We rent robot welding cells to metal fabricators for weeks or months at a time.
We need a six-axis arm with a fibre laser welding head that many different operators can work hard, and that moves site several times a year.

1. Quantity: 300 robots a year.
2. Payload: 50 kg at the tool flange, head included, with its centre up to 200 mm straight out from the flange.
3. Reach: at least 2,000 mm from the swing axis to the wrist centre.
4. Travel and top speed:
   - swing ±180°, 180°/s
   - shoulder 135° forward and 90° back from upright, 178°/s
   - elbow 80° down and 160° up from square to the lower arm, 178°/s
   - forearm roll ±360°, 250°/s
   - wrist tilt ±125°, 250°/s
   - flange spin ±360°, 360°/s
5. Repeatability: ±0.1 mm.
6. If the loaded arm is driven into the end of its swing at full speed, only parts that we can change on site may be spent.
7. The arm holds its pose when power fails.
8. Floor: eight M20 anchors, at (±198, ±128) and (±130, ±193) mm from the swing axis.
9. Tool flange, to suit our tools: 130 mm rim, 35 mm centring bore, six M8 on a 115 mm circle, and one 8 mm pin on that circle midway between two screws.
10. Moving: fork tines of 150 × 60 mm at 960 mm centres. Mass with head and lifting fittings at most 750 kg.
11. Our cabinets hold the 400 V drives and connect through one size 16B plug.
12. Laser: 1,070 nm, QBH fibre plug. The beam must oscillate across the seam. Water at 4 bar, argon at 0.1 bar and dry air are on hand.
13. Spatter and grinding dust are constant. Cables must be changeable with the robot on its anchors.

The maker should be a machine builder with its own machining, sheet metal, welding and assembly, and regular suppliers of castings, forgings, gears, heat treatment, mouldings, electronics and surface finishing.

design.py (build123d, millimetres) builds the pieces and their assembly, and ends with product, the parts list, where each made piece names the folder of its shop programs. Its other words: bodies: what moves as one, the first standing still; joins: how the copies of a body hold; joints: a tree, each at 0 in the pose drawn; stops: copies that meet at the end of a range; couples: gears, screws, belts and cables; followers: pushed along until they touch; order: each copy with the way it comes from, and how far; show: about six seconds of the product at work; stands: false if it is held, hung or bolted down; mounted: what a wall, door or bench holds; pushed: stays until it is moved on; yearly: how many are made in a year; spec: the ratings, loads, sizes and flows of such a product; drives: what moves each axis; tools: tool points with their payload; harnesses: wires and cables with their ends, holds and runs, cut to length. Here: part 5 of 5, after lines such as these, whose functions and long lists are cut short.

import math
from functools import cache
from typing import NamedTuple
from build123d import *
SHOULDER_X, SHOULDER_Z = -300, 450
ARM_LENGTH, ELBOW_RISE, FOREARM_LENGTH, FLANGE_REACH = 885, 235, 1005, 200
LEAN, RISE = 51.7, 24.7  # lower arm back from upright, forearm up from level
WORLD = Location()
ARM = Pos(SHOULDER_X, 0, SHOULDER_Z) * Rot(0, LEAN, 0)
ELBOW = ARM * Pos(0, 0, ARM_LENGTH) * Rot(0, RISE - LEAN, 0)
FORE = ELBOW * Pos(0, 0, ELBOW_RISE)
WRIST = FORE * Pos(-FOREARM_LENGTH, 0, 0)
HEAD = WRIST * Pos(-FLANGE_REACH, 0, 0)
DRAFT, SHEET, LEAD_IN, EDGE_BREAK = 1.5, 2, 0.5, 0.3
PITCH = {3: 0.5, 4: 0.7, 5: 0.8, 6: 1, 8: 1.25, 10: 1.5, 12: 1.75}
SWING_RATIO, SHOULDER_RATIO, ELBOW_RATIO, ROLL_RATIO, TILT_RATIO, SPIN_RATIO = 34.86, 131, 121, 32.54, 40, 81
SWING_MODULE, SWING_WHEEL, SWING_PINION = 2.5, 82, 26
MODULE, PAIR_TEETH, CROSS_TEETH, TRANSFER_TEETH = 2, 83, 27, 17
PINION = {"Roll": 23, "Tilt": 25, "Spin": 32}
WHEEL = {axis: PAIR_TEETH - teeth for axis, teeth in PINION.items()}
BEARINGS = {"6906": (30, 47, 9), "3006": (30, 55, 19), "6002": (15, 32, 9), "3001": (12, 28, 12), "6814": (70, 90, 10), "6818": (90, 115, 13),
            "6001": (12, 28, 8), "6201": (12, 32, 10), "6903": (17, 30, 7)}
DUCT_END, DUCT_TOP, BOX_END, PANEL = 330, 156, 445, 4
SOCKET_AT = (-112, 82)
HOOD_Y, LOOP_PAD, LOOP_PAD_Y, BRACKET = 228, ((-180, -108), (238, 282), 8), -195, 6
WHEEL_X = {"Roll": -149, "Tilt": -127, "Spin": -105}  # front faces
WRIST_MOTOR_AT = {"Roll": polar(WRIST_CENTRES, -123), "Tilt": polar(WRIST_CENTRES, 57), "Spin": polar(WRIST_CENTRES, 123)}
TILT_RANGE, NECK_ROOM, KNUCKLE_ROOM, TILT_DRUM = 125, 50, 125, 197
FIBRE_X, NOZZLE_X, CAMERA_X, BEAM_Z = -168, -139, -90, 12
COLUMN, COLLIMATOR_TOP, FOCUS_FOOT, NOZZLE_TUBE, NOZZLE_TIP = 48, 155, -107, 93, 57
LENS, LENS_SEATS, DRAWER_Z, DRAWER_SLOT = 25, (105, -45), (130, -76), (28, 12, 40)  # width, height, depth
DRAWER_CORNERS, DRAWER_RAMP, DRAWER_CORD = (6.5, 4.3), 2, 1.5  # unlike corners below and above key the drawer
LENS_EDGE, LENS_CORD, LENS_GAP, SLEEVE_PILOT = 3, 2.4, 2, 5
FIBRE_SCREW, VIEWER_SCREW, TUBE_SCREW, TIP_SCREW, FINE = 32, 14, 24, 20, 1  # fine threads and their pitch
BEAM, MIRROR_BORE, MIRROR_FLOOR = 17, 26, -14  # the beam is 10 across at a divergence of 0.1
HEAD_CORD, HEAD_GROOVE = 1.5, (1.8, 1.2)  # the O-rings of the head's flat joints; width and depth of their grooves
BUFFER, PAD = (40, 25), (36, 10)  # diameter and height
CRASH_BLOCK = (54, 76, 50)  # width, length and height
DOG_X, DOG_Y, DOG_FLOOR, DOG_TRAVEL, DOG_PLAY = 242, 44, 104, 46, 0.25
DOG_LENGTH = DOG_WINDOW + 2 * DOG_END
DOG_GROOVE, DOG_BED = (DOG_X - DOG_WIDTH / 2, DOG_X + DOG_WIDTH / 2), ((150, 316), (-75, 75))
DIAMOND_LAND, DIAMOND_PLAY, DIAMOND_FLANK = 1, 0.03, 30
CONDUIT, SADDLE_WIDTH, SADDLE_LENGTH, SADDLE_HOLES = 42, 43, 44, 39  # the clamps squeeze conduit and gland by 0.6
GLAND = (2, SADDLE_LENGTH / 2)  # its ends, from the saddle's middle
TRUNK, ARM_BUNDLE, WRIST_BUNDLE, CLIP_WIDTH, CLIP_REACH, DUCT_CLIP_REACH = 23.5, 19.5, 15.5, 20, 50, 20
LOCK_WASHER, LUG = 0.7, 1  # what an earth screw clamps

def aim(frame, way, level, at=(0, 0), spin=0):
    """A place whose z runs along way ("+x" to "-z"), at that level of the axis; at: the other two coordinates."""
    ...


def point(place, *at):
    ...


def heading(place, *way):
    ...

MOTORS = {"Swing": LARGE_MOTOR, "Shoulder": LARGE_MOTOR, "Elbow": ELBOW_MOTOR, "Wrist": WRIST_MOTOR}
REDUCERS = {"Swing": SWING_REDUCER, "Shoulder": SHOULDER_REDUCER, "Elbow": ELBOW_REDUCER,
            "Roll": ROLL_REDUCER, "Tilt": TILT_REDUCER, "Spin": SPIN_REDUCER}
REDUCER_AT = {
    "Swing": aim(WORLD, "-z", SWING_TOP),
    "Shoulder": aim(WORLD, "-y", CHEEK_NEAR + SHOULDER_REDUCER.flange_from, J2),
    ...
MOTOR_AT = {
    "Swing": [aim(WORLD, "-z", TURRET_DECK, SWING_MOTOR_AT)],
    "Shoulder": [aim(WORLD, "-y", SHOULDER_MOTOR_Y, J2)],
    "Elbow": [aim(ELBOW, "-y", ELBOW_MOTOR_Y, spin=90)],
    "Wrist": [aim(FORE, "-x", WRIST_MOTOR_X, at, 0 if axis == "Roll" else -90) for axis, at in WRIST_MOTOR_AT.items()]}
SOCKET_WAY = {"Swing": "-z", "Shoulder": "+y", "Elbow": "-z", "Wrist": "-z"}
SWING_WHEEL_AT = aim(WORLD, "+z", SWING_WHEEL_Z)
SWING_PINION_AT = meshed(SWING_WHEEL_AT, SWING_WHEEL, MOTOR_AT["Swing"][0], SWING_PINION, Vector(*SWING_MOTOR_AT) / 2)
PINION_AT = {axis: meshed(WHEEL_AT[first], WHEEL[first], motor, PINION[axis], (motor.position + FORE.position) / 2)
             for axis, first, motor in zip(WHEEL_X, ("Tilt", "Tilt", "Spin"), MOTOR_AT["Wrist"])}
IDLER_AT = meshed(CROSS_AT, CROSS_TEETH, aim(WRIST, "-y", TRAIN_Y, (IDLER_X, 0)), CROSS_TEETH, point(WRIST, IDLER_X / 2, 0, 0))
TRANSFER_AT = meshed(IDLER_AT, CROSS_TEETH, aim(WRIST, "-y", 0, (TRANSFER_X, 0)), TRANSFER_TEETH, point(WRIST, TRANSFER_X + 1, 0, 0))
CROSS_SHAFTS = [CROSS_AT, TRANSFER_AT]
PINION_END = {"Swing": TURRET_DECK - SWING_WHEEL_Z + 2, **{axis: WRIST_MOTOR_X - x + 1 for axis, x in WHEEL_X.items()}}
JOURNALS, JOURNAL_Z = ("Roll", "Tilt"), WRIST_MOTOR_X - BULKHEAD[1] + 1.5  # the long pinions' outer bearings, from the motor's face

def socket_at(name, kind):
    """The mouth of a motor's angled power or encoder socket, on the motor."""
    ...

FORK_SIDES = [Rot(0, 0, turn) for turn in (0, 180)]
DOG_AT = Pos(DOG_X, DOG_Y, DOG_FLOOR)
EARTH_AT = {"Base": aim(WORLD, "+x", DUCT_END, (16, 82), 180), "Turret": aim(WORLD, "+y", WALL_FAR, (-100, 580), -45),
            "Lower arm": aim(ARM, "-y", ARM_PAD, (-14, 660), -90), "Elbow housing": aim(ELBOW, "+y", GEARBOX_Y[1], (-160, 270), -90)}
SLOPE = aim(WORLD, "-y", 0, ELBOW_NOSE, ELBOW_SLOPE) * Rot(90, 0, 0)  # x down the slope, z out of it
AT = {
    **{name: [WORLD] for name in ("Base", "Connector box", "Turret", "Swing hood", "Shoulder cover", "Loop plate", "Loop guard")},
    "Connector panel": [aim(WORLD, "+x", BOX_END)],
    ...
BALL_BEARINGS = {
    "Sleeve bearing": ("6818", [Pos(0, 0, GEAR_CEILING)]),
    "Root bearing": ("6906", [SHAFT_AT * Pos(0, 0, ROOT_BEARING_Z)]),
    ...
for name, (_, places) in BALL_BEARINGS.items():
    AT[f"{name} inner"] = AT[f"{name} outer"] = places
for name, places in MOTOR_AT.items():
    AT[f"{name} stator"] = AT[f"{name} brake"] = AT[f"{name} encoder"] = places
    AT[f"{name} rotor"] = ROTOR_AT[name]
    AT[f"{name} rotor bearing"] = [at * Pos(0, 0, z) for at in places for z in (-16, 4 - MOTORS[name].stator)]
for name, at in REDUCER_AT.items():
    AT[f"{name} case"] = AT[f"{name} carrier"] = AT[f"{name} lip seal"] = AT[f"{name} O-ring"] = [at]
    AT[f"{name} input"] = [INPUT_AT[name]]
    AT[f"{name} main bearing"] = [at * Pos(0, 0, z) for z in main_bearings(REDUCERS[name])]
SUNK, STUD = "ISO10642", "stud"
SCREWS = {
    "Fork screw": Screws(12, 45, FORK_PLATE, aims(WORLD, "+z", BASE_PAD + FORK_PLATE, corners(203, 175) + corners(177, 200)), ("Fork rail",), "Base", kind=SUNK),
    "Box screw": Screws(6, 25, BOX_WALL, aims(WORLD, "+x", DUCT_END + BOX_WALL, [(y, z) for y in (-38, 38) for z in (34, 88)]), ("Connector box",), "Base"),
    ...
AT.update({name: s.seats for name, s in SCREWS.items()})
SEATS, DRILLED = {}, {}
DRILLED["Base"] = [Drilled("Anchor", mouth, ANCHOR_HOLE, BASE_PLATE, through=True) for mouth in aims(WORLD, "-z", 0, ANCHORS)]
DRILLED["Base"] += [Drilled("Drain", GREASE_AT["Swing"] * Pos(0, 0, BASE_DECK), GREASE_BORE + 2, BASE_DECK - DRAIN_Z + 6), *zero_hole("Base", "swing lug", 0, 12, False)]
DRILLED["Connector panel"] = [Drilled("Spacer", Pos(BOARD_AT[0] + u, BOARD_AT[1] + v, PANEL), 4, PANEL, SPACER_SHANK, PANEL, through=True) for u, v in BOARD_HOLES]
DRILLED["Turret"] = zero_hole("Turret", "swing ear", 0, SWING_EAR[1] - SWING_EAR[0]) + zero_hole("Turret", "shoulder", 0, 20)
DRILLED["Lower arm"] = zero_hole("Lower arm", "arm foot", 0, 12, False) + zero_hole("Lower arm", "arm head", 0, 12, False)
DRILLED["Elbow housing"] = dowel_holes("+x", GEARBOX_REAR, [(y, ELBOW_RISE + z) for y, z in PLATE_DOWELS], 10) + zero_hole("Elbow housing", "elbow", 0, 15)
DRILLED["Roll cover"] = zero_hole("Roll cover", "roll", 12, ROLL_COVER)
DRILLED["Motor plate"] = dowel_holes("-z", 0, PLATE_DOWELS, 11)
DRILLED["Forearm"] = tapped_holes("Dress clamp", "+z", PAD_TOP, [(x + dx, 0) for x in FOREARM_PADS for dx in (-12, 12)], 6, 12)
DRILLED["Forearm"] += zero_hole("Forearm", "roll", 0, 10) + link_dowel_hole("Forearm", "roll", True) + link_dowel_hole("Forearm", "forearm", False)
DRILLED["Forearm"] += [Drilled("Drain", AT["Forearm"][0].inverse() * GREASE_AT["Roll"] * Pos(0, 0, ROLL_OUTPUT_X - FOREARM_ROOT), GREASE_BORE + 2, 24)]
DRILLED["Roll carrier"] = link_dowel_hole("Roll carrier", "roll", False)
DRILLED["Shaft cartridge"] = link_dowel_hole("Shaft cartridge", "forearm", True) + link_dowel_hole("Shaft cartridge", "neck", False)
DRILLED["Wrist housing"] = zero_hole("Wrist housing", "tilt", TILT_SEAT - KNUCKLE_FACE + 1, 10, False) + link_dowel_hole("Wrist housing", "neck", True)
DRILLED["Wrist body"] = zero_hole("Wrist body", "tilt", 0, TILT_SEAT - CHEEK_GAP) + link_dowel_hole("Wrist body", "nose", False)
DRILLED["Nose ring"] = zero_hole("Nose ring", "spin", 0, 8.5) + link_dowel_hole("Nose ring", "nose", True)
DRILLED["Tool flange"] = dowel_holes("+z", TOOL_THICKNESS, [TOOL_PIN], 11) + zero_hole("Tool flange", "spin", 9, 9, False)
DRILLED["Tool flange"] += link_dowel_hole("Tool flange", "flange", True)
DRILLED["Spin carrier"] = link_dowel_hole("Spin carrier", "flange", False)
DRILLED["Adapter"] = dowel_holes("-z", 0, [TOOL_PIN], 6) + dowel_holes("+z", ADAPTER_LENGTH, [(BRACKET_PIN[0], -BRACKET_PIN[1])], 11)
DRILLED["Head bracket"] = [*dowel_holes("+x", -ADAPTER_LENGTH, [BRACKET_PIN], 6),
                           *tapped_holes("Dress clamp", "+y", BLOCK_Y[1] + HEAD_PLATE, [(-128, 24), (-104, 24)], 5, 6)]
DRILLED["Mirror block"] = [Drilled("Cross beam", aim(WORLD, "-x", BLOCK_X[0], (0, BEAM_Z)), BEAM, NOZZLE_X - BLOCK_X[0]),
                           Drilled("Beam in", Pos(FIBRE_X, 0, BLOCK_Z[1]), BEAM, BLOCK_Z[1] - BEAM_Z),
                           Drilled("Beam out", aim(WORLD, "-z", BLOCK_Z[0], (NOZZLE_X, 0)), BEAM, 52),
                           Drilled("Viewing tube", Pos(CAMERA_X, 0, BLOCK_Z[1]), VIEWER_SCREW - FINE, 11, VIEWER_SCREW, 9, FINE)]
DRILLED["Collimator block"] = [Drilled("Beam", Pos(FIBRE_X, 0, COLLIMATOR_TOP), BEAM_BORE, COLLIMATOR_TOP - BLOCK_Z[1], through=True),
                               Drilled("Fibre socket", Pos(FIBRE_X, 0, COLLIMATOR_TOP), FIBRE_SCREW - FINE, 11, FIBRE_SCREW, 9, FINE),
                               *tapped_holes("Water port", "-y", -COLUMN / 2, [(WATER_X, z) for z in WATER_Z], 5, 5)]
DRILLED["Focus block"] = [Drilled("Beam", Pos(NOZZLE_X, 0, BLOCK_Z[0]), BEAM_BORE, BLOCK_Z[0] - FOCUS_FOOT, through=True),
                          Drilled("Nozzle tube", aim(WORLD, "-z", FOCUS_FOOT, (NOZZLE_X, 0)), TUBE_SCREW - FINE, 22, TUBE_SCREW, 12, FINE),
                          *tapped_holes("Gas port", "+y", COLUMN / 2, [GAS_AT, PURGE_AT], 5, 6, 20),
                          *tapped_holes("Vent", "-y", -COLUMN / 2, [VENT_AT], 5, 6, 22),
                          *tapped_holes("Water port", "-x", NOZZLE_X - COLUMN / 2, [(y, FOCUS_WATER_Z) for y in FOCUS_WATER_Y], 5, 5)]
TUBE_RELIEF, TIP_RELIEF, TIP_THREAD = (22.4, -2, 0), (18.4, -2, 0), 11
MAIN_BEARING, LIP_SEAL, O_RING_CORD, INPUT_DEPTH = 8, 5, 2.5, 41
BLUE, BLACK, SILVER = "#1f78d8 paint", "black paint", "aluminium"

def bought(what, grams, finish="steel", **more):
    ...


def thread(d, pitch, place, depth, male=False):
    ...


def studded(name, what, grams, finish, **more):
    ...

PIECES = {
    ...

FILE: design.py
    "Swing washer": bought("shaft end washer 8.4x44x3", 34, "zinc steel"),
    "Tilt washer": bought("shaft end washer 6.6x26x2", 8, "zinc steel"),
    "Pinion washer": bought("hardened end washer 6.6x26x4", 16, "zinc steel"),
    "Wrist washer": bought("hardened washer 8.4x18x3", 4.7, BLUE),
    "Gear washer": bought("hardened end washer 4.3x16x2", 3, "zinc steel"),
    "Mitre washer": bought("hardened end washer 4.3x16x2.5", 3.7, "zinc steel"),
    "Tail washer": bought("large washer 6.4x18x1.6", 3, "zinc steel"),
    "Idler washer": bought("large washer 5.3x15x1.2", 1.5, "zinc steel"),
    "Earth lock washer": bought("serrated lock washer DIN 6798 A 6.4", 0.4, "zinc steel"),
    "Plate dowel": {"bought": "ISO2338 8x20"},
    "Link dowel": {"bought": "ISO2338 6x12"},
    **{name: bought(f"hardened diamond locating pin {size}, shank p6, head {DIAMOND_PLAY} under size with lands of {DIAMOND_LAND}", grams)
       for name, size, grams in (("Plate diamond pin", "8x20", 6), ("Link diamond pin", "6x12", 2.1), ("Tool dowel", "8x16", 5.4))},
    "Board spacer": {"bought": "STANDOFF M3x14"},
    "Conduit clip": bought(f"lined cable clamp {CONDUIT} x {CLIP_WIDTH}", 60, BLUE),
    "Conduit gland": bought(f"split strain-relief gland {CONDUIT} x 20 for a bundle of {ARM_BUNDLE}", 30, "#1f78d8 plastic", material="TPU"),
    "Trunk clip": bought(f"lined cable clamp {TRUNK} x {CLIP_WIDTH}", 45, "zinc steel"),
    "Duct clip": bought(f"lined P-clip {TRUNK} x {CLIP_WIDTH}", 30, "zinc steel"),
    "Wrist cable clip": bought(f"lined cable clamp {WRIST_BUNDLE} x {CLIP_WIDTH}", 35, "zinc steel"),
    "Base socket": bought("heavy-duty modular bulkhead socket size 16B, 500 V: 4 x 40 A, 20 x 16 A (double module), 36 x 4 A signal", 520, "grey paint"),
    "Supply plug": bought("heavy-duty modular hood plug size 16B, 500 V 40 A, with the mating modules, on the controller's lead", 900, "grey paint"),
    "Fibre socket": bought("QBH fibre receiver M32x1 with dust cap", 380, "stainless steel"),
    "Wobble unit": bought("mirror galvanometer in its can, 17 mm aperture, with M12 inlet", 340, SILVER),
    "Fixed mirror": bought("dichroic mirror 45 deg, 1070 nm, on a keyed mount", 40, SILVER),
    "Viewing tube": bought("viewing objective M14x1 with cap", 120, SILVER),
    "Hose fitting": bought("push-in elbow fitting M5 for 4 mm tube", 6, "nickel"),
    "Purge valve": bought("flow control elbow M5 for 6 mm tube", 28, "nickel"),
    "Purge vent": bought("breather M5 with mesh", 2, "nickel"),
    "Window ring": bought("spring-loaded PTFE window seal 20x17x4.3", 0.9, "white plastic", material="PTFE", flexible=True),
    "Drawer O-ring": bought(f"O-ring 22x{DRAWER_CORD}", 0.2, "black rubber", material="rubber FKM"),
    "Cover O-ring": bought(f"O-ring 51x{HEAD_CORD}", 0.5, "black rubber", material="rubber FKM"),
    "Joint O-ring": bought(f"O-ring {LENS}x{HEAD_CORD}", 0.3, "black rubber", material="rubber FKM"),
    "Mount O-ring": bought(f"O-ring {MIRROR_BORE - 4}x{O_RING_CORD}", 0.7, "black rubber", material="rubber FKM"),
    "Lens ring": bought(f"O-ring 20x{LENS_CORD}", 0.6, "black rubber", material="rubber FKM"),
    **{name: bought(f"fused silica {what}", grams, "clear", material="glass") for name, what, grams in (
        ("Collimating lens", "lens 25 mm, f 50", 4), ("Focus lens", "lens 25 mm, f 220", 4),
        ("Window", "protective window 20x2", 1.5), ("Camera prism", "rhomboid prism 14x16", 24))},
    **{name: bought("grease port plug DIN 906 M10x1", 4, "zinc steel", threads=[thread(s.size, s.pitch, WORLD, s.length, True)]) if s.kind == "DIN906"
       else {"bought": f"{s.kind} M{s.size}x{s.length:g}"} for name, s in SCREWS.items() if s.kind != STUD},
    "Swing buffer": bought("crash absorber {}x{}x{}, honeycomb between steel plates, 95 kN over 46 mm, M6".format(*CRASH_BLOCK), 260, SILVER),
    **{name: studded(name, f"polyurethane stop buffer {d}x{height} on a steel plate, stud", grams, "black rubber")
       for name, (d, height), grams in (("Arm buffer", PAD, 30), ("Shoulder buffer", BUFFER, 70), ("Elbow buffer", BUFFER, 70))},
}
for name in ("Hub cap", "Elbow cap", "Oval cover", "Arm clamp", "Loop clamp", "Loop plate", "Loop guard", "Elbow clamp", "Top clamp", "Clamp plate",
             "Rear guard", "Guard top", "Tilt cap", "Wrist", "Panel", "Roll cover"):
    PIECES[f"{name} screw"]["finish"] = BLUE  # only the heads are painted, after assembly
PIECES["Fork screw"]["finish"] = "blackened steel"
for name in ("Water plug", "Focus water plug"):
    PIECES[name] |= {"material": "stainless steel 316", "finish": "stainless steel"}
for name, (size, _) in BALL_BEARINGS.items():
    d, outside, width = BEARINGS[size]
    for part, share in (("inner", 0.35), ("outer", 0.65)):
        PIECES[f"{name} {part}"] = bought(f"BEARING {size}" if size in ("6001", "6002", "6201", "6903") else f"sealed ball bearing {size}-2RS, {d}x{outside}x{width}",
                                          share * (outside ** 2 - d ** 2) * width / 240)
VOLTS = 400
MOTOR_RATINGS = {"Swing": "4 kW, 16 N m at 2400 rpm, 3500 rpm at most", "Shoulder": "5.9 kW, 28 N m at 2000 rpm, 4000 rpm at most",
                 "Elbow": "2.5 kW, 12 N m at 2000 rpm, 4000 rpm at most", "Wrist": "1 kW, 3.2 N m at 3000 rpm, 5000 rpm at most"}
MOTOR_PARTS = {"stator": (0.55, BLUE), "rotor": (0.25, "steel"), "rotor bearing": (0.015, "steel"), "brake": (0.14, BLUE), "encoder": (0.03, "black plastic")}
REDUCER_PARTS = {"case": 0.32, "carrier": 0.64, "input": 0.02, "main bearing": 0.008, "lip seal": 0.0005, "O-ring": 0.0002}
for name, m in MOTORS.items():
    for part, (share, finish) in MOTOR_PARTS.items():
        PIECES[f"{name} {part}"] = bought(f"AC servo motor {VOLTS} V, {MOTOR_RATINGS[name]}, with 24 V brake and absolute encoder", 1000 * m.kg * share, finish)
REDUCER_TYPES = {"Swing": f"RV-200C, hollow, {SWING_RATIO}", "Shoulder": f"RV-380N, {SHOULDER_RATIO}", "Elbow": f"RV-125N, {ELBOW_RATIO}",
                 "Roll": f"RV-50C, hollow, {ROLL_RATIO}", "Tilt": f"RV-42N, {TILT_RATIO}", "Spin": f"RV-25N, {SPIN_RATIO}"}
for name, r in REDUCERS.items():
    for part, share in REDUCER_PARTS.items():
        soft = {"finish": "black rubber", "material": "rubber NBR"} if part in ("lip seal", "O-ring") else {}
        PIECES[f"{name} {part}"] = bought(f"cycloidal reducer with main bearings, size {REDUCER_TYPES[name]}:1", 1000 * r.kg * share, **soft)

THREADS = {
    "Fibre socket": [thread(FIBRE_SCREW, FINE, WORLD, 7, True)],
    "Viewing tube": [thread(VIEWER_SCREW, FINE, WORLD, 6, True)],
    **dict.fromkeys(("Hose fitting", "Purge valve", "Purge vent"), [thread(5, PITCH[5], WORLD, 3.5, True)]),
    "Nozzle tube": [thread(TUBE_SCREW, FINE, Pos(0, 0, -2), 8, True), thread(TIP_SCREW, FINE, Pos(0, 0, NOZZLE_TUBE), TIP_THREAD)],
    "Nozzle tip": [thread(TIP_SCREW, FINE, Pos(0, 0, -2), 7, True)],
    **{name: [thread(hole.size, hole.pitch, hole.mouth, hole.length) for hole in holes if hole.pitch] for name, holes in DRILLED.items()}}
TAPPED_SHEETS = {"Connector panel": PANEL, "Loop plate": BRACKET, "Clamp plate": BRACKET, "Trunk bracket": BRACKET}
for s in SCREWS.values():
    for seat in s.seats:
        if min(AT[s.into], key=lambda at: (at.position - seat.position).length) is AT[s.into][0] and s.into != "Board spacer":
            mouth = AT[s.into][0].inverse() * seat * Pos(0, 0, -s.grip)
            THREADS.setdefault(s.into, []).append(thread(s.size, s.pitch, mouth, TAPPED_SHEETS.get(s.into, s.tapped)))
for name, threads in THREADS.items():
    PIECES[name]["threads"] = threads


# ================================================================ bodies, joins and joints
def every(*names):
    """The copies of these pieces; a name that ends in a number is one copy."""
    return [copy for name in names for copy in ([f"{name}-{k + 1}" for k in range(len(AT[name]))] if name in AT else [name])]


def motor_case(name):
    return every(*(f"{name} {part}" for part in MOTOR_PARTS if part != "rotor"))


def reducer_shell(name):
    return every(*(f"{name} {part}" for part in ("case", "main bearing", "lip seal", "O-ring")))


def cross_shaft(k):
    return [f"Cross shaft-{k}", f"Small mitre-{k + 1}", f"Small key-{2 * k}", f"Small key-{2 * k + 1}", f"Inner spacer-{k}", f"Shaft circlip-{k}",
            f"Cross bearing inner-{2 * k - 1}", f"Cross bearing inner-{2 * k}", f"Gear washer-{k}", f"Gear screw-{k}",
            f"Mitre washer-{k + 1}", f"Small shim-{k + 1}", f"Cross mitre screw-{k}"]


HOUSINGS = {1: "Cross housing-1", 2: "Transfer housing-1"}


def cross_housing(k):
    return [HOUSINGS[k], f"Outer spacer-{k}", f"Housing circlip-{k}", f"Cross bearing outer-{2 * k - 1}", f"Cross bearing outer-{2 * k}"]


BODIES = {
    "base": every("Base"),
    "swing dog": every("Swing dog", "Swing buffer"),
    "turret": every("Turret", "Swing hood", "Shoulder cover", "Loop plate", "Loop guard", "Saddle-1", "Conduit clip", "Trunk clip",
                    "Earth lock washer-2", "Conduit gland-1", "Tube seal", "Sleeve bearing outer")
    + reducer_shell("Swing") + reducer_shell("Shoulder") + motor_case("Swing") + motor_case("Shoulder"),
    "lower arm": every("Lower arm", "Shoulder carrier", "Elbow carrier", "Hub cap", "Elbow cap", "Cable guard", "Saddle-2", "Saddle-3",
                       "Conduit gland-2", "Conduit gland-3", "Earth lock washer-3"),
    "elbow": every("Elbow housing", "Motor plate", "Plate dowel", "Plate diamond pin", "Elbow cover", "Dress block", "Dress bracket", "Rear guard", "Plug tray",
                   "Clamp plate", "Saddle-4", "Saddle-5", "Tail bearing outer", "Tail cap", "Guard stay", "Wrist cable clip", "Earth lock washer-4",
                   "Conduit gland-4", "Conduit gland-5", "Roll cover", "Pinion bearing outer")
    + reducer_shell("Elbow") + reducer_shell("Roll") + motor_case("Elbow") + motor_case("Wrist"),
    "forearm": every("Forearm", "Roll carrier", "Root bearing outer", "Shaft cartridge", "Front bearing outer", "Cartridge circlip", "Wrist housing",
                     "Tilt carrier", "Cheek bearing inner", "Root seal", "Front seal", "Wrist washer", "Link diamond pin-1", "Link dowel-1", "Link dowel-2")
    + cross_housing(1),
    "wrist": every("Wrist body", "Oval cover", "Tilt cap", "Nose ring", "Link dowel-3", "Cheek bearing outer", "Cheek seal", "Idler stud", "Idler washer", "Idler bearing inner")
    + cross_housing(2) + reducer_shell("Tilt") + reducer_shell("Spin"),
    "tool": every("Tool flange", "Spin carrier", "Link diamond pin-2", "Tool dowel", "Adapter", "Head bracket", "Mirror block", "Front lid", "Collimator block", "Focus block",
                  "Window drawer", "Window", "Window ring", "Collimating lens", "Focus lens", "Lens ring", "Fibre socket", "Wobble unit", "Fixed mirror", "Camera prism",
                  "Viewing tube", "Hose fitting", "Purge valve", "Purge vent", "Drawer O-ring", "Collimator sleeve", "Focus sleeve", "Nozzle tube", "Nozzle tip",
                  "Prism cover", "Cover O-ring", "Joint O-ring", "Mount O-ring"),
    "swing sleeve": every("Swing input", "Swing wheel", "Sleeve bearing inner"),
    "swing rotor": every("Swing rotor", "Swing pinion", "Swing washer"),
    "shoulder rotor": every("Shoulder rotor", "Shoulder input"),
    "elbow rotor": every("Elbow rotor", "Elbow input"),
    **{f"{axis.lower()} rotor": every(f"Wrist rotor-{k}", f"{axis} pinion", f"{axis} journal", f"Journal screw-{k}", f"Pinion bearing inner-{k}")
       for k, axis in enumerate(JOURNALS, 1)},
    "spin rotor": every("Wrist rotor-3", "Spin pinion", "Pinion washer", "Spin pinion screw"),
    "roll sleeve": every("Roll input", "Roll wheel", "Roll circlip"),
    "outer shaft": every("Outer shaft", "Outer key", "Tilt wheel", "Tilt circlip", "Shaft mitre", "Root bearing inner", "Front bearing inner",
                         "Front circlip", "Shaft shim", "Nose bearing outer", "Nose circlip", "Inner seal", "Needle bearing", "Seal sleeve"),
    "inner shaft": every("Inner shaft", "Small key-1", "Small key-6", "Support washer", "Spin wheel", "Tail spacer", "Small mitre-1", "Mitre washer-1",
                         "Small shim-1", "Nose bearing inner", "Tail bearing inner", "Tail washer"),
    "tilt input": every("Tilt input", "Tilt mitre", "Tilt shim", "Tilt washer"),
    "cross shaft": cross_shaft(1) + every("Cross gear"),
    "idler": every("Idler gear", "Idler bearing outer"),
    "transfer shaft": cross_shaft(2) + every("Transfer gear"),
    "spin input": every("Spin input", "Small mitre-4", "Spin shim", "Mitre washer-4"),
}
for name, s in SCREWS.items():
    for copies in BODIES.values():
        if f"{s.into}-1" in copies and not any(f"{name}-1" in other for other in BODIES.values()):
            copies += every(name)

PRESSED = [
    ("Sleeve bearing inner-1", "Swing input-1"), ("Tube seal-1", "Turret-1"), ("Dog pin-1", "Base-1"),
    ("Root bearing inner-1", "Outer shaft-1"), ("Front bearing inner-1", "Outer shaft-1"), ("Nose bearing inner-1", "Inner shaft-1"),
    ("Root seal-1", "Forearm-1"), ("Inner seal-1", "Outer shaft-1"), ("Cheek seal-1", "Wrist body-1"),
    ("Front seal-1", "Shaft cartridge-1"), ("Seal sleeve-1", "Outer shaft-1"),
    *((cup, "Outer shaft-1") for cup in every("Needle bearing")),
    *((f"Pinion bearing inner-{k}", f"{axis} journal-1") for k, axis in enumerate(JOURNALS, 1)),
    ("Tail bearing inner-1", "Inner shaft-1"), ("Spin wheel-1", "Inner shaft-1"),  # light fits; the key and the tail screw hold them
    ("Cheek bearing inner-1", "Cross housing-1"), ("Cheek bearing outer-1", "Wrist body-1"),
    ("Idler bearing inner-1", "Idler stud-1"), ("Idler bearing outer-1", "Idler gear-1"),
    *((f"Cross bearing inner-{k}", f"Cross shaft-{(k + 1) // 2}") for k in range(1, 5)),
    *((pin, "Elbow housing-1") for pin in every("Plate dowel", "Plate diamond pin")), ("Tool dowel-1", "Tool flange-1"), ("Tool dowel-2", "Adapter-1"),
    *zip(every("Link dowel"), every("Shaft cartridge", "Shaft cartridge", "Wrist body")),
    *zip(every("Link diamond pin"), every("Forearm", "Tool flange")),
    *((spacer, "Connector panel-1") for spacer in every("Board spacer")),  # self-clinching
    *((bush, "Cable tube-1") for bush in every("Tube bush"))]
JOINS = [
    *([*pair, "press"] for pair in PRESSED),
    *([f"Fork arm-{k}", other, "weld"] for k in range(1, 5) for other in (f"Fork rail-{(k + 1) // 2}", f"Fork pocket-{k}")),  # MIG fillets
    ["Plug tray-1", "Rear guard-1", "weld"],  # spot welds
    ["Camera prism-1", "Mirror block-1", "glue"],
    ["Supply plug-1", "Base socket-1", "snap"]]  # two locking levers hold the hood


def hinge(name, on, moves, place, way, travel=None):
    return {"name": name, "type": "hinge", "on": on, "moves": moves, "at": place.position, "axis": heading(place, *way),
            **({"range": [round(end, 1) for end in travel]} if travel else {})}


X, Y, Z = (1, 0, 0), (0, 1, 0), (0, 0, 1)
DOG_RANGE = [-DOG_TRAVEL - DOG_Y, DOG_TRAVEL - DOG_Y]
JOINTS = [
    hinge("swing", "base", "turret", REDUCER_AT["Swing"], (0, 0, -1), (-180, 180)),
    hinge("shoulder", "turret", "lower arm", ARM, Y, (-135 - LEAN, 90 - LEAN)),
    hinge("elbow", "lower arm", "elbow", ELBOW, Y, (LEAN - RISE - 80, LEAN - RISE + 160)),
    hinge("roll", "elbow", "forearm", FORE, X, (-360, 360)),
    hinge("tilt", "forearm", "wrist", WRIST, Y, (-TILT_RANGE, TILT_RANGE)),
    hinge("spin", "wrist", "tool", HEAD, X, (-360, 360)),
    {"name": "swing dog", "type": "slide", "on": "base", "moves": "swing dog", "at": DOG_AT.position, "axis": Y, "range": DOG_RANGE},
    *(hinge(name, on, name, place, way) for name, on, place, way in (
        ("swing sleeve", "turret", SWING_WHEEL_AT, Z), ("swing rotor", "turret", SWING_PINION_AT, (0, 0, -1)),
        ("shoulder rotor", "turret", ARM, Y), ("elbow rotor", "elbow", ELBOW, Y),
        *((f"{axis.lower()} rotor", "elbow", at, (0, 0, -1)) for axis, at in PINION_AT.items()),
        ("roll sleeve", "elbow", FORE, X), ("outer shaft", "forearm", WRIST, X), ("inner shaft", "elbow", FORE, X),
        ("tilt input", "forearm", WRIST, Y), ("cross shaft", "forearm", WRIST, Y), ("idler", "wrist", IDLER_AT, (0, 0, -1)),
        ("transfer shaft", "wrist", TRANSFER_AT, (0, 0, -1)), ("spin input", "wrist", WRIST, X)))]


def couple(follows, drive, ratio, *between, **more):
    return {"follows": follows, "drive": drive, "ratio": ratio, "between": every(*between), **more}


# The wrist's shafts pass the joints before them, so the tilt motor also turns with roll, and the spin motor with roll and tilt.
COUPLES = [
    couple("swing sleeve", "swing", SWING_RATIO, "Swing input", "Swing carrier", unit=True),
    couple("swing rotor", "swing sleeve", -SWING_WHEEL / SWING_PINION, "Swing pinion", "Swing wheel"),
    couple("shoulder rotor", "shoulder", SHOULDER_RATIO, "Shoulder input", "Shoulder carrier", unit=True),
    couple("elbow rotor", "elbow", -ELBOW_RATIO, "Elbow input", "Elbow carrier", unit=True),
    couple("roll sleeve", "roll", -ROLL_RATIO, "Roll input", "Roll carrier", unit=True),
    couple("roll rotor", "roll sleeve", -WHEEL["Roll"] / PINION["Roll"], "Roll pinion", "Roll wheel"),
    couple("tilt input", "tilt", -TILT_RATIO, "Tilt input", "Tilt case", unit=True),
    couple("outer shaft", "tilt input", -1, "Shaft mitre", "Tilt mitre"),
    couple("tilt rotor", "outer shaft", -WHEEL["Tilt"] / PINION["Tilt"], "Tilt pinion", "Tilt wheel"),
    couple("spin input", "spin", SPIN_RATIO, "Spin input", "Spin carrier", unit=True),
    couple("transfer shaft", "spin input", -1, "Small mitre-3", "Small mitre-4"),
    couple("idler", "transfer shaft", -TRANSFER_TEETH / CROSS_TEETH, "Idler gear", "Transfer gear"),
    couple("cross shaft", "idler", -1, "Cross gear", "Idler gear"),
    couple("inner shaft", "cross shaft", 1, "Small mitre-1", "Small mitre-2"),
    couple("spin rotor", "inner shaft", -WHEEL["Spin"] / PINION["Spin"], "Spin pinion", "Spin wheel")]


def drive(joint, motor, k, rated, peak, speed, **more):
    return {"joint": joint, "by": [f"{motor} stator-{k}", f"{motor} rotor-{k}"], "rated": rated, "peak": peak, "speed": speed, "brake": True,
            **({"ramp": RAMPS[joint]} if joint in RAMPS else {}), **more}


# Motor torque x ratio x 0.85 for the reducer and 0.98 for each mesh, or less. Rated torque holds up to a motor's rated speed; the top speeds
# are those of short moves: 3,300, 3,890, 3,590, 3,540, 3,870 and 4,880 rpm.
# The roll reducer's bearings are rated 1,764 N m, and 3,528 in an emergency stop. They set the load diagram and the controller's ramps: with 50 kg
# at LOAD_CENTRE from the flange they take 865 N m at rest, and 1,430, 1,610 and 1,570 on these ramps, which axes that start together share.
# Peak torque is left to lighter loads and to emergency stops, where they take 2,650.
LOAD_CENTRE, RAMPS = 200, {"swing": 0.6, "shoulder": 0.8, "elbow": 0.5}  # seconds to full speed, at full load
DRIVES = [drive("swing", "Swing", 1, 1400, 4200, 180), drive("shoulder", "Shoulder", 1, 3100, 7500, 178), drive("elbow", "Elbow", 1, 1200, 3060, 178),
          drive("roll", "Wrist", 1, 220, 660, 250), drive("tilt", "Wrist", 2, 230, 690, 250, **{"with": "roll"}),
          drive("spin", "Wrist", 3, 147, 440, 360, **{"with": "tilt"})]  # it turns with roll too


# ================================================================ order of assembly
def put(names, frame=None, way="+z", travel=100, **more):
    step = {"put": every(*([names] if isinstance(names, str) else names)), **more}
    return {**step, "from": heading(aim(frame, way, 0), *Z), "travel": travel} if frame else step


def group(name, steps, frame, way, travel):
    return [{"group": name, "steps": steps}, put("@" + name, frame, way, travel)]


def drive_in(*names):
    steps = []
    for name in names:
        piece, _, number = (name if name not in SCREWS else name + "-1").rpartition("-")
        s = SCREWS[piece]
        steps.append(put(name, s.seats[int(number) - 1], "+z", s.length + s.sink + 5))
    return steps


def from_aside(name, lift, washers=None):
    """Screws, or their washers, that come in toward the middle of their pattern, and then along their axis."""
    s = SCREWS[name]
    middle = sum((seat.position for seat in s.seats), Vector()) / len(s.seats)
    return [put(copy, path=[heading(seat, *Z) * (s.length + lift), (seat.position - middle).normalized() * 300])
            for copy, seat in zip(every(washers or name), s.seats)]


def motor_unit(name, k=1):
    return [f"{name} {part}-{k}" for part in ("stator", "rotor", "brake", "encoder")] + [f"{name} rotor bearing-{2 * k - j}" for j in (0, 1)]


def reducer_unit(name):
    return [f"{name} {part}" for part in REDUCER_PARTS]


def bearing(name, k=1):
    return [f"{name} bearing {part}-{k}" for part in ("inner", "outer")]


def key_in(name, k, along=0):
    at = AT[name][k - 1]
    return {"put": [f"{name}-{k}"], "path": [heading(at, *Z) * 8, heading(FORE, *X) * along]} if along else put(f"{name}-{k}", at, "+z", 60)


def cross_unit(k):
    at = CROSS_SHAFTS[k - 1]
    return group(f"cross unit {k}", [
        put(HOUSINGS[k]), put(bearing("Cross", 2 * k), at, "-z"), put(f"Outer spacer-{k}", at, "-z"), put(f"Cross shaft-{k}", at, "+z"),
        put(f"Inner spacer-{k}", at, "-z"), put(bearing("Cross", 2 * k - 1), at, "-z"), put([f"Housing circlip-{k}", f"Shaft circlip-{k}"], at, "-z"),
        put(f"Small shim-{k + 1}", at, "-z"), key_in("Small key", 2 * k), key_in("Small key", 2 * k + 1), put(f"Small mitre-{k + 1}", at, "-z"),
        put(f"Mitre washer-{k + 1}", at, "-z"), *drive_in(f"Cross mitre screw-{k}")], WRIST, "-y", 120)


def wrist_motor(k, axis):
    """It comes in from the side, under the guard's stay, and then along its axis."""
    name = f"{axis.lower()} motor"
    if axis in JOURNALS:
        end, reach = [put(f"{axis} journal", FORE, "-x"), put(bearing("Pinion", k), FORE, "-x"), *drive_in(f"Journal screw-{k}")], JOURNAL_Z
    else:
        end, reach = [put("Pinion washer", FORE, "-x"), *drive_in("Spin pinion screw")], PINION_END[axis]
    return [{"group": name, "steps": [put(motor_unit("Wrist", k)), put(f"{axis} pinion", FORE, "-x"), *end]},
            put("@" + name, path=[heading(FORE, *X) * (reach + 20), heading(FORE, 0, WRIST_MOTOR_AT[axis][0], 0) * 240])]


def drawer(k, screws):
    steps = [put(f"Window drawer-{k}"), put(f"Drawer O-ring-{k}", HEAD, "+x"), put(f"Window-{k}", HEAD), put(f"Window ring-{k}", HEAD)]
    return [*group(f"drawer {k}", steps, HEAD, "-x", 80), *drive_in(screws)]


# The centre gear stands on the press's table while it takes its bearing.
CENTRE_GEAR_STEPS = [put("Swing input"), put("Swing wheel", WORLD), *drive_in("Swing wheel screw"), put(bearing("Sleeve"), WORLD)]
TURRET_STEPS = [
    put("Turret"), put("Tube seal", WORLD, "-z", 160),
    *group("swing reducer", [put([*reducer_shell("Swing"), "Swing carrier"]), *group("centre gear", CENTRE_GEAR_STEPS, WORLD, "+z", 80)], WORLD, "-z", 160),
    *drive_in("Swing case screw"),
    *group("cable tube", [put("Cable tube"), put("Tube bush-1", WORLD, "-z"), put("Tube bush-2", WORLD), put("Tube O-ring", WORLD, "+z", 200)], WORLD, "-z", 200),
    *drive_in(*every("Shoulder buffer"))]
SHAFT_STEPS = [
    put("Shaft cartridge"), put("Link dowel-1", FORE, "+x"), put("Link dowel-2", FORE, "-x", 180),
    put("Front seal", FORE, "-x"), put(bearing("Front"), FORE, "-x"), put("Cartridge circlip", FORE, "-x"),
    *group("outer shaft", [put("Outer shaft"), put("Needle bearing-1", FORE, "-x"), put("Needle bearing-2", FORE, "+x"),
                           put("Seal sleeve", FORE, "-x")], FORE, "+x", 260),
    put("Front circlip", FORE, "-x"), put(bearing("Root"), FORE, "+x", 200), put("Inner shaft", FORE, "+x", 900), put("Inner seal", FORE, "+x"),
    put("Shaft shim", FORE, "-x"), key_in("Outer key", 1),
    *group("shaft mitre", [put("Shaft mitre"), put("Nose circlip-1", FORE, "-x"), put(bearing("Nose"), FORE, "-x"), put("Nose circlip-2", FORE, "-x")], FORE, "-x", 100),
    *drive_in("Mitre set screw"), put("Small shim-1", FORE, "-x"), put("Small key-1", FORE, "-x"), put("Small mitre-1", FORE, "-x"),
    put("Mitre washer-1", FORE, "-x"), *drive_in("Inner mitre screw")]
ELBOW_STEPS = [
    put("Elbow housing"), put(reducer_unit("Elbow"), ELBOW, "-y", 150), *drive_in("Elbow case screw", "Elbow grease plug", "Elbow buffer"),
    put(motor_unit("Elbow"), ELBOW, "+y", 250), *drive_in("Elbow motor screw"),
    put(reducer_unit("Roll"), FORE, "-x", 140), *drive_in("Roll case screw"), put("Roll cover", FORE, "-x"), *drive_in("Roll cover screw"),
    *group("forearm", [put("Forearm"), put(["Root seal", "Link diamond pin-1"], FORE, "+x")], FORE, "-x", 60), *drive_in("Forearm screw", "Roll drain plug"),
    *group("shafts", SHAFT_STEPS, FORE, "-x", 720),
    put("Roll wheel", FORE, "+x", 300), put("Roll circlip", FORE, "+x", 300), key_in("Outer key", 2, 300),
    put("Tilt wheel", FORE, "+x", 300), put("Tilt circlip", FORE, "+x", 300), put("Support washer", FORE, "+x", 300), key_in("Small key", 6, 300),
    put("Spin wheel", FORE, "+x", 300), put("Tail spacer", FORE, "+x", 300), put(["Plate dowel", "Plate diamond pin"], FORE, "+x", 240),
    *group("motor plate", [put("Motor plate"), put("Guard stay", FORE, "+x"), *drive_in("Stay screw")], FORE, "+x", 240),
    *drive_in("Motor plate screw", "Gearbox grease plug"), put(bearing("Tail"), FORE, "+x", 400), put("Tail washer", FORE, "+x", 400),
    *drive_in("Tail screw"), put("Tail cap", FORE, "+x", 400), *drive_in("Tail cap screw"),
    *(step for k, axis in enumerate(WHEEL_X, 1) for step in wrist_motor(k, axis)), put("Wrist motor screw", FORE, "+x", 280)]
WRIST_STEPS = [
    put("Wrist body"), put("Link dowel-3", WRIST, "-x"), put("Wrist housing", WRIST, "+x", 180),
    *group("tilt reducer", [put(reducer_unit("Tilt")), put("Tilt shim", WRIST, "-y"), put("Tilt mitre", WRIST, "-y"), put("Tilt washer", WRIST, "-y"),
                            *drive_in("Tilt mitre screw")], WRIST, "+y", 100), *drive_in("Tilt carrier screw", "Tilt case screw"),
    put("Tilt cap", WRIST, "+y"), *drive_in("Tilt cap screw", "Tilt drain plug"),
    *cross_unit(1), *drive_in("Cross housing screw"), put("Cheek seal", WRIST, "-y"), put(bearing("Cheek"), WRIST, "-y"),
    *cross_unit(2), *drive_in("Transfer housing screw"),
    *group("spin reducer", [put(reducer_unit("Spin")), put("Spin shim", WRIST, "+x"), put("Small mitre-4", WRIST, "+x"), put("Mitre washer-4", WRIST, "+x"),
                            *drive_in("Spin mitre screw")], WRIST, "-x", 80),
    put("Nose ring", WRIST, "-x"), *drive_in("Spin case screw"),
    *group("tool flange", [put("Tool flange"), put("Link diamond pin-2", WRIST, "+x"), put("Tool dowel-1", WRIST, "-x")], WRIST, "-x", 100),
    *drive_in("Flange screw", "Spin drain plug"),
    put(["Cross gear", "Transfer gear"], WRIST, "-y"), put("Gear washer", WRIST, "-y"), *drive_in("Gear screw"), put("Idler stud", WRIST, "-y"),
    *group("idler", [put("Idler gear"), put(bearing("Idler"), WRIST, "-y")], WRIST, "-y", 60), put("Idler washer", WRIST, "-y"), *drive_in("Idler screw"),
    put("Oval cover", WRIST, "-y"), *drive_in("Oval cover screw", "Spin grease plug", *every("Tilt grease plug", "Train grease plug"))]
HEAD_STEPS = [
    put("Mirror block"), put("Camera prism", HEAD, "+y"), *(put(copy, at) for copy, at in zip(every("Joint O-ring"), AT["Joint O-ring"])),
    *(step for name, seal in (("Prism cover", "Cover O-ring"), ("Fixed mirror", "Mount O-ring-2"), ("Wobble unit", "Mount O-ring-1"))
      for step in group(name.lower(), [put(name), put(seal, HEAD, "-y")], HEAD, "+y", 80)),
    put("Front lid", HEAD, "-x"), *drive_in("Prism cover screw", "Mirror screw", "Wobble screw", "Lid screw"),
    *group("collimator", [put("Collimator block"), *drive_in("Water plug"),
                          *(put(name, HEAD, "-z") for name in ("Collimating lens", "Lens ring-1", "Collimator sleeve")),
                          *drawer(1, "Upper drawer screw"), put(["Hose fitting-1", "Hose fitting-2"], HEAD, "-y")], HEAD, "+z", 60),
    *drive_in("Collimator screw"), put(["Fibre socket", "Viewing tube"], HEAD),
    *group("focus", [put("Focus block"), *drive_in("Focus water plug"), *(put(name, HEAD) for name in ("Focus lens", "Lens ring-2", "Focus sleeve")),
                     *drawer(2, "Lower drawer screw"), put(["Hose fitting-3", "Purge valve"], HEAD, "+y"), put(["Hose fitting-4", "Hose fitting-5"], HEAD, "-x"),
                     put("Purge vent", HEAD, "-y")], HEAD, "-z", 60),
    *drive_in("Focus screw"), put("Nozzle tube", HEAD, "-z"), put("Nozzle tip", HEAD, "-z")]
ORDER = [
    put("Base"), *(step for k in (1, 2) for step in group(f"fork fitting {k}", [
        put(f"Fork rail-{k}"), *(put([f"{name}-{2 * k - j}" for j in (0, 1)], WORLD) for name in ("Fork arm", "Fork pocket"))], FORK_SIDES[k - 1], "+y", 200)),
    *drive_in("Fork screw"), put("Swing dog", path=[[0, DOG_BED[1][1] + DOG_LENGTH / 2 - DOG_Y, 0], [0, 0, 120]]),
    put("Dog pin", WORLD, "+z", 140), put("Swing buffer", WORLD), *drive_in(*every("Swing buffer screw")),
    *group("turret", TURRET_STEPS, WORLD, "+z", 120), *drive_in("Base screw", "Swing grease plug", "Swing drain plug", "Shoulder grease plug"),
    *group("swing motor", [put(motor_unit("Swing")), put("Swing pinion", WORLD, "-z"), put("Swing washer", WORLD, "-z"),
                           *drive_in("Swing pinion screw")], WORLD, "+z", 460), *drive_in("Swing motor screw"),
    put(reducer_unit("Shoulder"), WORLD, "-y", 260), *drive_in("Shoulder case screw"),
    put(motor_unit("Shoulder"), WORLD, "+y", 280), *drive_in("Shoulder motor screw"),
    put("Lower arm", WORLD, "-y", 200), *drive_in("Shoulder hub screw", "Shoulder drain plug"), put("Hub cap", ARM, "-y"), *drive_in("Hub cap screw", "Arm buffer"),
    *group("elbow", ELBOW_STEPS, ELBOW, "+y", 460), *drive_in("Elbow hub screw", "Elbow drain plug"), put("Elbow cap", ARM, "-y"), *drive_in("Elbow cap screw"),
    *group("wrist", WRIST_STEPS, FORE, "-x", 240), *from_aside("Wrist screw", 10, "Wrist washer"), *from_aside("Wrist screw", 10),
    put("Loop plate", WORLD, "-y"), *drive_in("Loop plate screw"), put("Clamp plate", ELBOW, "-y"), *drive_in("Clamp plate screw"),
    put("Connector box", WORLD, "+x"), *drive_in("Box screw"),
    *group("trunk bracket", [put("Trunk bracket"), put("Duct clip", WORLD), *drive_in("Duct clip screw")], WORLD, "+x", 320),
    *drive_in("Trunk bracket screw"), put("Trunk clip", WORLD, "+z", 200), put("Conduit clip", WORLD, "+y"),
    *(put(f"Earth lock washer-{k}", at, "+z", 130) for k, at in enumerate(EARTH_AT.values(), 1)), put("Wrist cable clip", ELBOW),
    *drive_in("Wrist clip screw", "Wall clip screw", *(f"{name} earth screw" for name in EARTH_AT)),
    *group("panel", [put("Connector panel"), put("Board spacer", WORLD, "+x"), put("Encoder board", WORLD, "-x"), *drive_in("Board screw"),
                     put("Base socket", WORLD, "+x"), *drive_in("Socket screw")], WORLD, "+x", 100), *drive_in("Panel screw"),
    put(every("Conduit gland")[:4], WORLD, "-y"), put("Conduit gland-5", ELBOW),
    put(every("Saddle")[:4] + every("Cable guard"), WORLD, "-y"), put("Saddle-5", ELBOW),
    *drive_in("Loop clamp screw", "Arm clamp screw", "Elbow clamp screw", "Top clamp screw"),
    put("Loop guard", WORLD, "-y"), *drive_in("Loop guard screw"),
    put("Shoulder cover", WORLD, "+y", 240), *drive_in("Shoulder cover screw"), put("Swing hood", WORLD, "+y", 220), *drive_in("Hood screw"),
    *group("elbow cover", [put("Elbow cover"), put("Dress block", ELBOW * SLOPE), *drive_in("Dress block screw")], ELBOW, "+y", 220),
    *drive_in("Elbow cover screw"), put("Dress bracket", ELBOW, "+y", 220), *drive_in("Dress bracket screw"),
    *group("rear guard", [put("Rear guard"), put("Plug tray", ELBOW, "+y", 200)], ELBOW, "+x", 380), *drive_in("Rear guard screw", "Guard top screw"),
    *group("adapter", [put("Adapter"), put("Tool dowel-2", HEAD, "-x")], HEAD, "-x", 100), *drive_in("Adapter screw"),
    put("Head bracket", HEAD, "-x"), *drive_in("Bracket screw"),
    *group("head", HEAD_STEPS, HEAD, "-y", 160), *drive_in("Block screw"), put("Supply plug", WORLD, "+x")]


# ================================================================ wiring
# The head's fibre, hoses and mirror lead belong to the laser source. They are clamped on at installation, at the holes in the dress bracket,
# the forearm's pads and the head bracket.
# Motors and brakes are fed by loose, greased single cores in sleeves, which bear over 500 degrees of twist a metre each way; the encoder cables bear 435.
# The swing asks 410, over the 440 mm that lie along its axis.
# The cabinet holds drives, brake supply and the dual-channel stop circuit; every rail comes in at the base socket.
#   400 V three-phase from six drives: swing 9 A, shoulder 18 A, elbow 8 A, wrist 3 x 2.7 A at rated torque, each with its own earth.
#     The windings give 1.78, 1.56, 1.5 and 1.19 N m/A, and 355, 366, 326 and 350 V at top speed; peaks of a second take up to three times the current
#   24 V brake outputs, 1 A at the main axes and 0.5 A at the wrist, on two cores to the same plugs; a stop drops them with the drives
#   5 V encoder rail, 0.6 A, and six data pairs, through the link to the encoder board and one screened cable to each encoder.
#     The screens end on the board's frame ground, which its four screws take to the panel and the link takes on to the cabinet
#   3.6 V backup rail, under 1 mA, from the cell on the encoder board, on two cores of the encoder cables. Its Schottky diode and resistor leave
#     3.3 V at 1 mA; a spare cell on the board's second plug holds the rail while the cell is changed with the cabinet isolated
# The socket's 40 A module takes the shoulder, its 16 A module the other five motors, its signal module brakes and encoders,
# and its frame's earth terminals the castings' earths.
AXES = {"swing": ("Swing", 1, "1.5", 9), "shoulder": ("Shoulder", 1, "4", 18), "elbow": ("Elbow", 1, "2.5", 8),
        "roll": ("Wrist", 1, "0.75", 2.7), "tilt": ("Wrist", 2, "0.75", 2.7), "spin": ("Wrist", 3, "0.75", 2.7)}
CORE, ENCODER_CABLE = "PTFE 600 V", 4.6
# The phases that pass the two open loops are sheathed robot cables of these diameters: doubly insulated, and proof against chafe, oil and spatter.
SHEATHED = {"elbow": 3.9, "roll": 3, "tilt": 3, "spin": 3}


def motor_end(axis, kind):
    name, k, *_ = AXES[axis]
    mouth = MOTOR_AT[name][k - 1] * socket_at(name, kind)
    part = "brake" if kind == "encoder" and SOCKET_WAY[name] != "-z" else "stator"
    return {"on": f"{name} {part}-{k}", "by": "M12 8" if kind == "encoder" else "M17 6" if name == "Wrist" else "M23 6",
            "at": mouth.position, "out": heading(mouth, *Z), "row": heading(mouth, *X), "keyed": f"coded insert and a sleeve marked {axis}"}


def power_cores(number, axis):
    """The motors' inserts are 5 + PE: 1, 2, earth, 4, 5, 6. The third place is the leading contact, which is bonded to the shell."""
    name, _, size, amps = AXES[axis]
    brake_amps = 0.5 if name == "Wrist" else 1
    cores = [("U", size, "black", amps), ("V", size, "brown", amps), ("PE", size, "green-yellow", 0),
             ("BRAKE_P", "0.5", "red", brake_amps), ("BRAKE_N", "0.5", "white", brake_amps), ("W", size, "grey", amps)]
    return [(axis in SHEATHED and net in "UVW", net if net == "PE" else f"{net}{number}", str(6 * number - 6 + pin), str(pin), *rest)
            for pin, (net, *rest) in enumerate(cores, 1)]


def power_wires(number, axis):
    return [[net, f"supply.{first}", f"{axis} power.{last}", f"{area} mm2 {colour} {CORE}", load]
            for sheathed, net, first, last, area, colour, load in power_cores(number, axis) if not sheathed]


def phase_cables(number, axis):
    return [{"kind": f"1x{area} PUR-sheathed robot cable 600 V", "d": SHEATHED[axis], "from": "supply", "to": f"{axis} power",
             "cores": [[net, first, last, colour, load]]} for sheathed, net, first, last, area, colour, load in power_cores(number, axis) if sheathed]


def encoder_cable(number, axis):
    cores = [("+5V", "red", 0.1), ("GND", "black", 0.1), (f"D{number}_P", "green", 0.01), (f"D{number}_N", "yellow", 0.01),
             ("VBAT", "orange", 0.001), ("GND", "brown", 0.001), ("SHIELD", "clear", 0)]
    return {"kind": "7x0.14 screened robot cable, three twisted pairs and drain", "d": ENCODER_CABLE, "from": f"board {number}", "to": f"{axis} encoder",
            "cores": [[net, str(pin), str(pin), colour, load] for pin, (net, colour, load) in enumerate(cores, 1)]}


def hold(copy, height, along=0):
    piece, _, number = copy.rpartition("-")
    at = AT[piece][int(number) - 1]
    return {"by": copy, "at": point(at, 0, along, height), "along": heading(at, *Y)}


def via(frame, *points):
    return [list(point(frame, *p)) for p in points]


def conduit(*way):
    return {"via": list(way), "cover": "blue conduit 32"}


def flexing(*way):
    """Conduit would kink over the shoulder's and the elbow's range, so their loops are sheathed cables in a slimmer, closed spatter sleeve"""
    return {"via": list(way), "cover": "blue sleeve"}


def sleeved(*way):
    return {"via": list(way), "cover": "sleeve"}


def lead(kind, *way):
    """A motor's last run: the power cores in a sleeve, the encoder cable in its own jacket."""
    return sleeved(*way) if kind == "power" else list(way)


CLAMPS, GRIP_AT = ("loop", "arm low", "arm high", "elbow side", "elbow top"), sum(GLAND) / 2
SOCKET_SIDE = SOCKET_AT[0] + 17.5
HARNESSES = [{
    "name": "Arm", "after": "Wall clip screw-1",  # it is drawn in first, and clips and earth screws close on it
    "ends": {"supply": {"on": "Base socket-1", "drawn": "Base socket-1", "by": "heavy-duty", "amps": 40, "at": [410, SOCKET_SIDE, 58], "out": Y, "fitted_in_place": True},
             **{f"board {k}": {"board": "Encoder board-1", "ref": f"J{k}", "keyed": "numbered sleeve"} for k in range(1, 7)},
             **{name.lower(): {"on": f"Earth lock washer-{k}", "by": "ring M6", "at": point(at, 0, 0, LOCK_WASHER), "out": heading(at, *X), "row": heading(at, *Z)}
                for k, (name, at) in enumerate(EARTH_AT.items(), 1)},
             **{f"{axis} {kind}": motor_end(axis, kind) for axis in AXES for kind in ("power", "encoder")}},

    "holds": {"fan": {"at": [235, -3, 49], "along": X}, "duct": hold("Duct clip-1", TRUNK / 2 + SHEET), "wall": hold("Trunk clip-1", SHEET / 2),
              "fork": {"at": [0, 9, 590], "along": Z}, "rear": hold("Conduit clip-1", SHEET / 2),
              "plate": hold("Wrist cable clip-1", SHEET / 2), "tails": {"at": point(ELBOW, 70, 150, 335), "along": heading(ELBOW, *X)},
              **{name: hold(f"Saddle-{k}", CONDUIT / 2) for k, name in enumerate(CLAMPS, 1)},
              "tee": {"at": point(ARM, -53, -193, 480), "along": heading(ARM, *Z)},
              **{f"{name} grip": hold(f"Conduit gland-{k}", CONDUIT / 2, GRIP_AT) for k, name in enumerate(CLAMPS, 1)}},
    "runs": [
        sleeved("supply", 260, [340, -4, 52], "fan"), *([f"board {k}", 235, [345, -6, 52], "fan"] for k in range(1, 7)), sleeved("fan", 86, "duct"),
        sleeved("duct", 616, [42, 0, 62], [4, 0, 125], [0, 3, 285], "wall"),
        ["supply", 170, "base"], ["fork", 110, "turret"], ["tee", 180, *via(ARM, (-25, -178, 540)), "lower arm"],
        sleeved("wall", 26, "fork"), sleeved("fork", 215, [40, 55, 625], "swing power"), ["fork", 265, [40, 80, 630], "swing encoder"],
        sleeved("fork", 350, [-30, 50, 628], [-130, 150, 610], "shoulder power"), ["fork", 365, [-30, 60, 622], [-130, 180, 595], "shoulder encoder"],
        conduit("fork", 465, [30, 9, 660], [102, 9, 688], [180, 9, 640], "rear"),
        conduit("rear", 640, [190, -45, 335], [125, -155, 322], [20, -218, 315], [-110, -226, 288], "loop"),  # a wide bend onto the rim
        *(sleeved(name, GRIP_AT, f"{name} grip") for name in CLAMPS),
        flexing("loop grip", 485, "arm low grip"),
        conduit("arm low", 255, *via(ARM, (-46, -194, 350)), "tee"), conduit("tee", 227, "arm high"),
        flexing("arm high grip", 495, "elbow side grip"),
        conduit("elbow side", 405, *via(ELBOW, (-112, -188, 305), (-132, -130, 378), (-139, -30, 392)), "elbow top"),
        *(lead(kind, "elbow top grip", 440, *via(ELBOW, (-110, 200, 310), (-40, 205, 150)), f"elbow {kind}") for kind in ("power", "encoder")),
        ["elbow top grip", 122, "elbow housing"], {"via": ["elbow top grip", 100, "plate", 155, "tails"], "cover": "blue sleeve"},
        *(lead(kind, "tails", length, *via(ELBOW, bend), f"{axis} {kind}") for kind in ("power", "encoder")
          for axis, length, bend in (("roll", 330, (160, 80, 230)), ("tilt", 215, (160, 100, 350)), ("spin", 340, (195, 50, 345))))],
    "wires": [*(wire for number, axis in enumerate(AXES, 1) for wire in power_wires(number, axis)),
              *(["PE", f"supply.{pin}", f"{name.lower()}.1", f"{size} mm2 green-yellow {CORE}"] for pin, (name, size) in enumerate(zip(EARTH_AT, (4, 4, 2.5, 2.5)), 37))],
    "cables": [cable for number, axis in enumerate(AXES, 1) for cable in (*phase_cables(number, axis), encoder_cable(number, axis))]}, {
    "name": "Encoder link", "after": "Socket screw-1",
    "ends": {"board": {"board": "Encoder board-1", "ref": "J7"},
             "socket": {"on": "Base socket-1", "by": "Micro-Fit 2x8", "at": [394, SOCKET_SIDE, 108], "out": Y, "row": Z}},
    "runs": [{"via": ["board", 70, "socket"], "cover": "twisted"}],
    "wires": [[net, f"board.{pin}", f"socket.{pin}", size, amps] for pin, (net, size, amps) in enumerate(
        [("+5V", "AWG24 red", 0.6), ("GND", "AWG24 black", 0.6)]
        + [(f"D{k}_{line}", f"AWG26 {colour}", 0.01) for k in range(1, 7) for line, colour in (("P", "green"), ("N", "yellow"))]
        + [("SHIELD", "AWG24 grey", 0)], 1)]}]


# ================================================================ at work
def over_seam(x, y, z):
    """The joints' values that hold the nozzle plumb with its tip at that point, the head in line with the arm."""
    tip_x, tip_z = FLANGE_REACH - NOZZLE_X, NOZZLE_TUBE + NOZZLE_TIP - FOCUS_FOOT
    ahead, up = math.hypot(x, y) - tip_x + SHOULDER_X, z + tip_z - SHOULDER_Z
    span, upper = math.hypot(ahead, up), math.hypot(FOREARM_LENGTH, ELBOW_RISE)
    lean = math.degrees(math.acos((ARM_LENGTH ** 2 + span ** 2 - upper ** 2) / (2 * ARM_LENGTH * span)) - math.atan2(ahead, up))
    bend = math.degrees(math.acos((ARM_LENGTH ** 2 + upper ** 2 - span ** 2) / (2 * ARM_LENGTH * upper)) - math.atan2(ELBOW_RISE, FOREARM_LENGTH)) - 90
    values = {"swing": math.degrees(math.atan2(-y, -x)), "shoulder": lean - LEAN, "elbow": bend + LEAN - RISE, "roll": 0, "tilt": -lean - bend, "spin": 0}
    return {joint: round(value, 1) for joint, value in values.items()}


SEAM_X, SEAM_Z = -1600, 600
SHOW = [
    {"move": over_seam(SEAM_X, 400, SEAM_Z + 150), "seconds": 1.2}, {"move": over_seam(SEAM_X, 400, SEAM_Z), "seconds": 0.4},
    *({"move": over_seam(SEAM_X, y, SEAM_Z), "seconds": 0.45, "steady": True} for y in (200, 0, -200, -400)),
    {"move": {"swing": 50, "shoulder": -55, "elbow": 20, "roll": 90, "tilt": 70, "spin": -90}, "seconds": 1},
    {"move": {"swing": 20, "tilt": -70}, "seconds": 1.4},
    {"move": dict.fromkeys(AXES, 0), "seconds": 1.2}]

# Water only cools the two lens blocks, and argon only passes the nozzle; the arm itself stays dry.
PORTS = [point(at, 0, 12, 8) for at in AT["Hose fitting"]]
FLOWS = [{"of": "water", "bar": 4, "in": PORTS[0], "out": PORTS[1], "bore": 2}, {"of": "water", "bar": 4, "in": PORTS[3], "out": PORTS[4], "bore": 2},
         {"of": "argon", "bar": 0.1, "in": PORTS[2], "out": point(AT["Nozzle tip"][0], 0, 0, NOZZLE_TIP - 2), "bore": 2}]

product = {
    "name": "Six-axis laser welding robot, 50 kg class",
    "yearly": 300,
    "pieces": PIECES,
    "bodies": BODIES,
    "joins": JOINS,
    "joints": JOINTS,
    "stops": [{"joint": "swing dog", "at": end, "between": [copy, "Dog pin-1"]} for end, copy in zip(DOG_RANGE[::-1], every("Swing buffer"))],
    "followers": [{"joint": "swing dog", "between": ["Swing dog-1", "Turret-1"], "pushed": True}],
    "couples": COUPLES,
    "drives": DRIVES,
    "tools": [{"on": "Tool flange-1", "at": HEAD.position, "payload_kg": 50, "load_centre": LOAD_CENTRE}],
    "harnesses": HARNESSES,
    "order": ORDER,
    "show": SHOW,
    "stands": False,  # it is anchored to the floor with eight M20
    "mounted": ["Base-1"],
    "spec": {"grams": 602000, "volts": VOLTS, "flows": FLOWS},
}
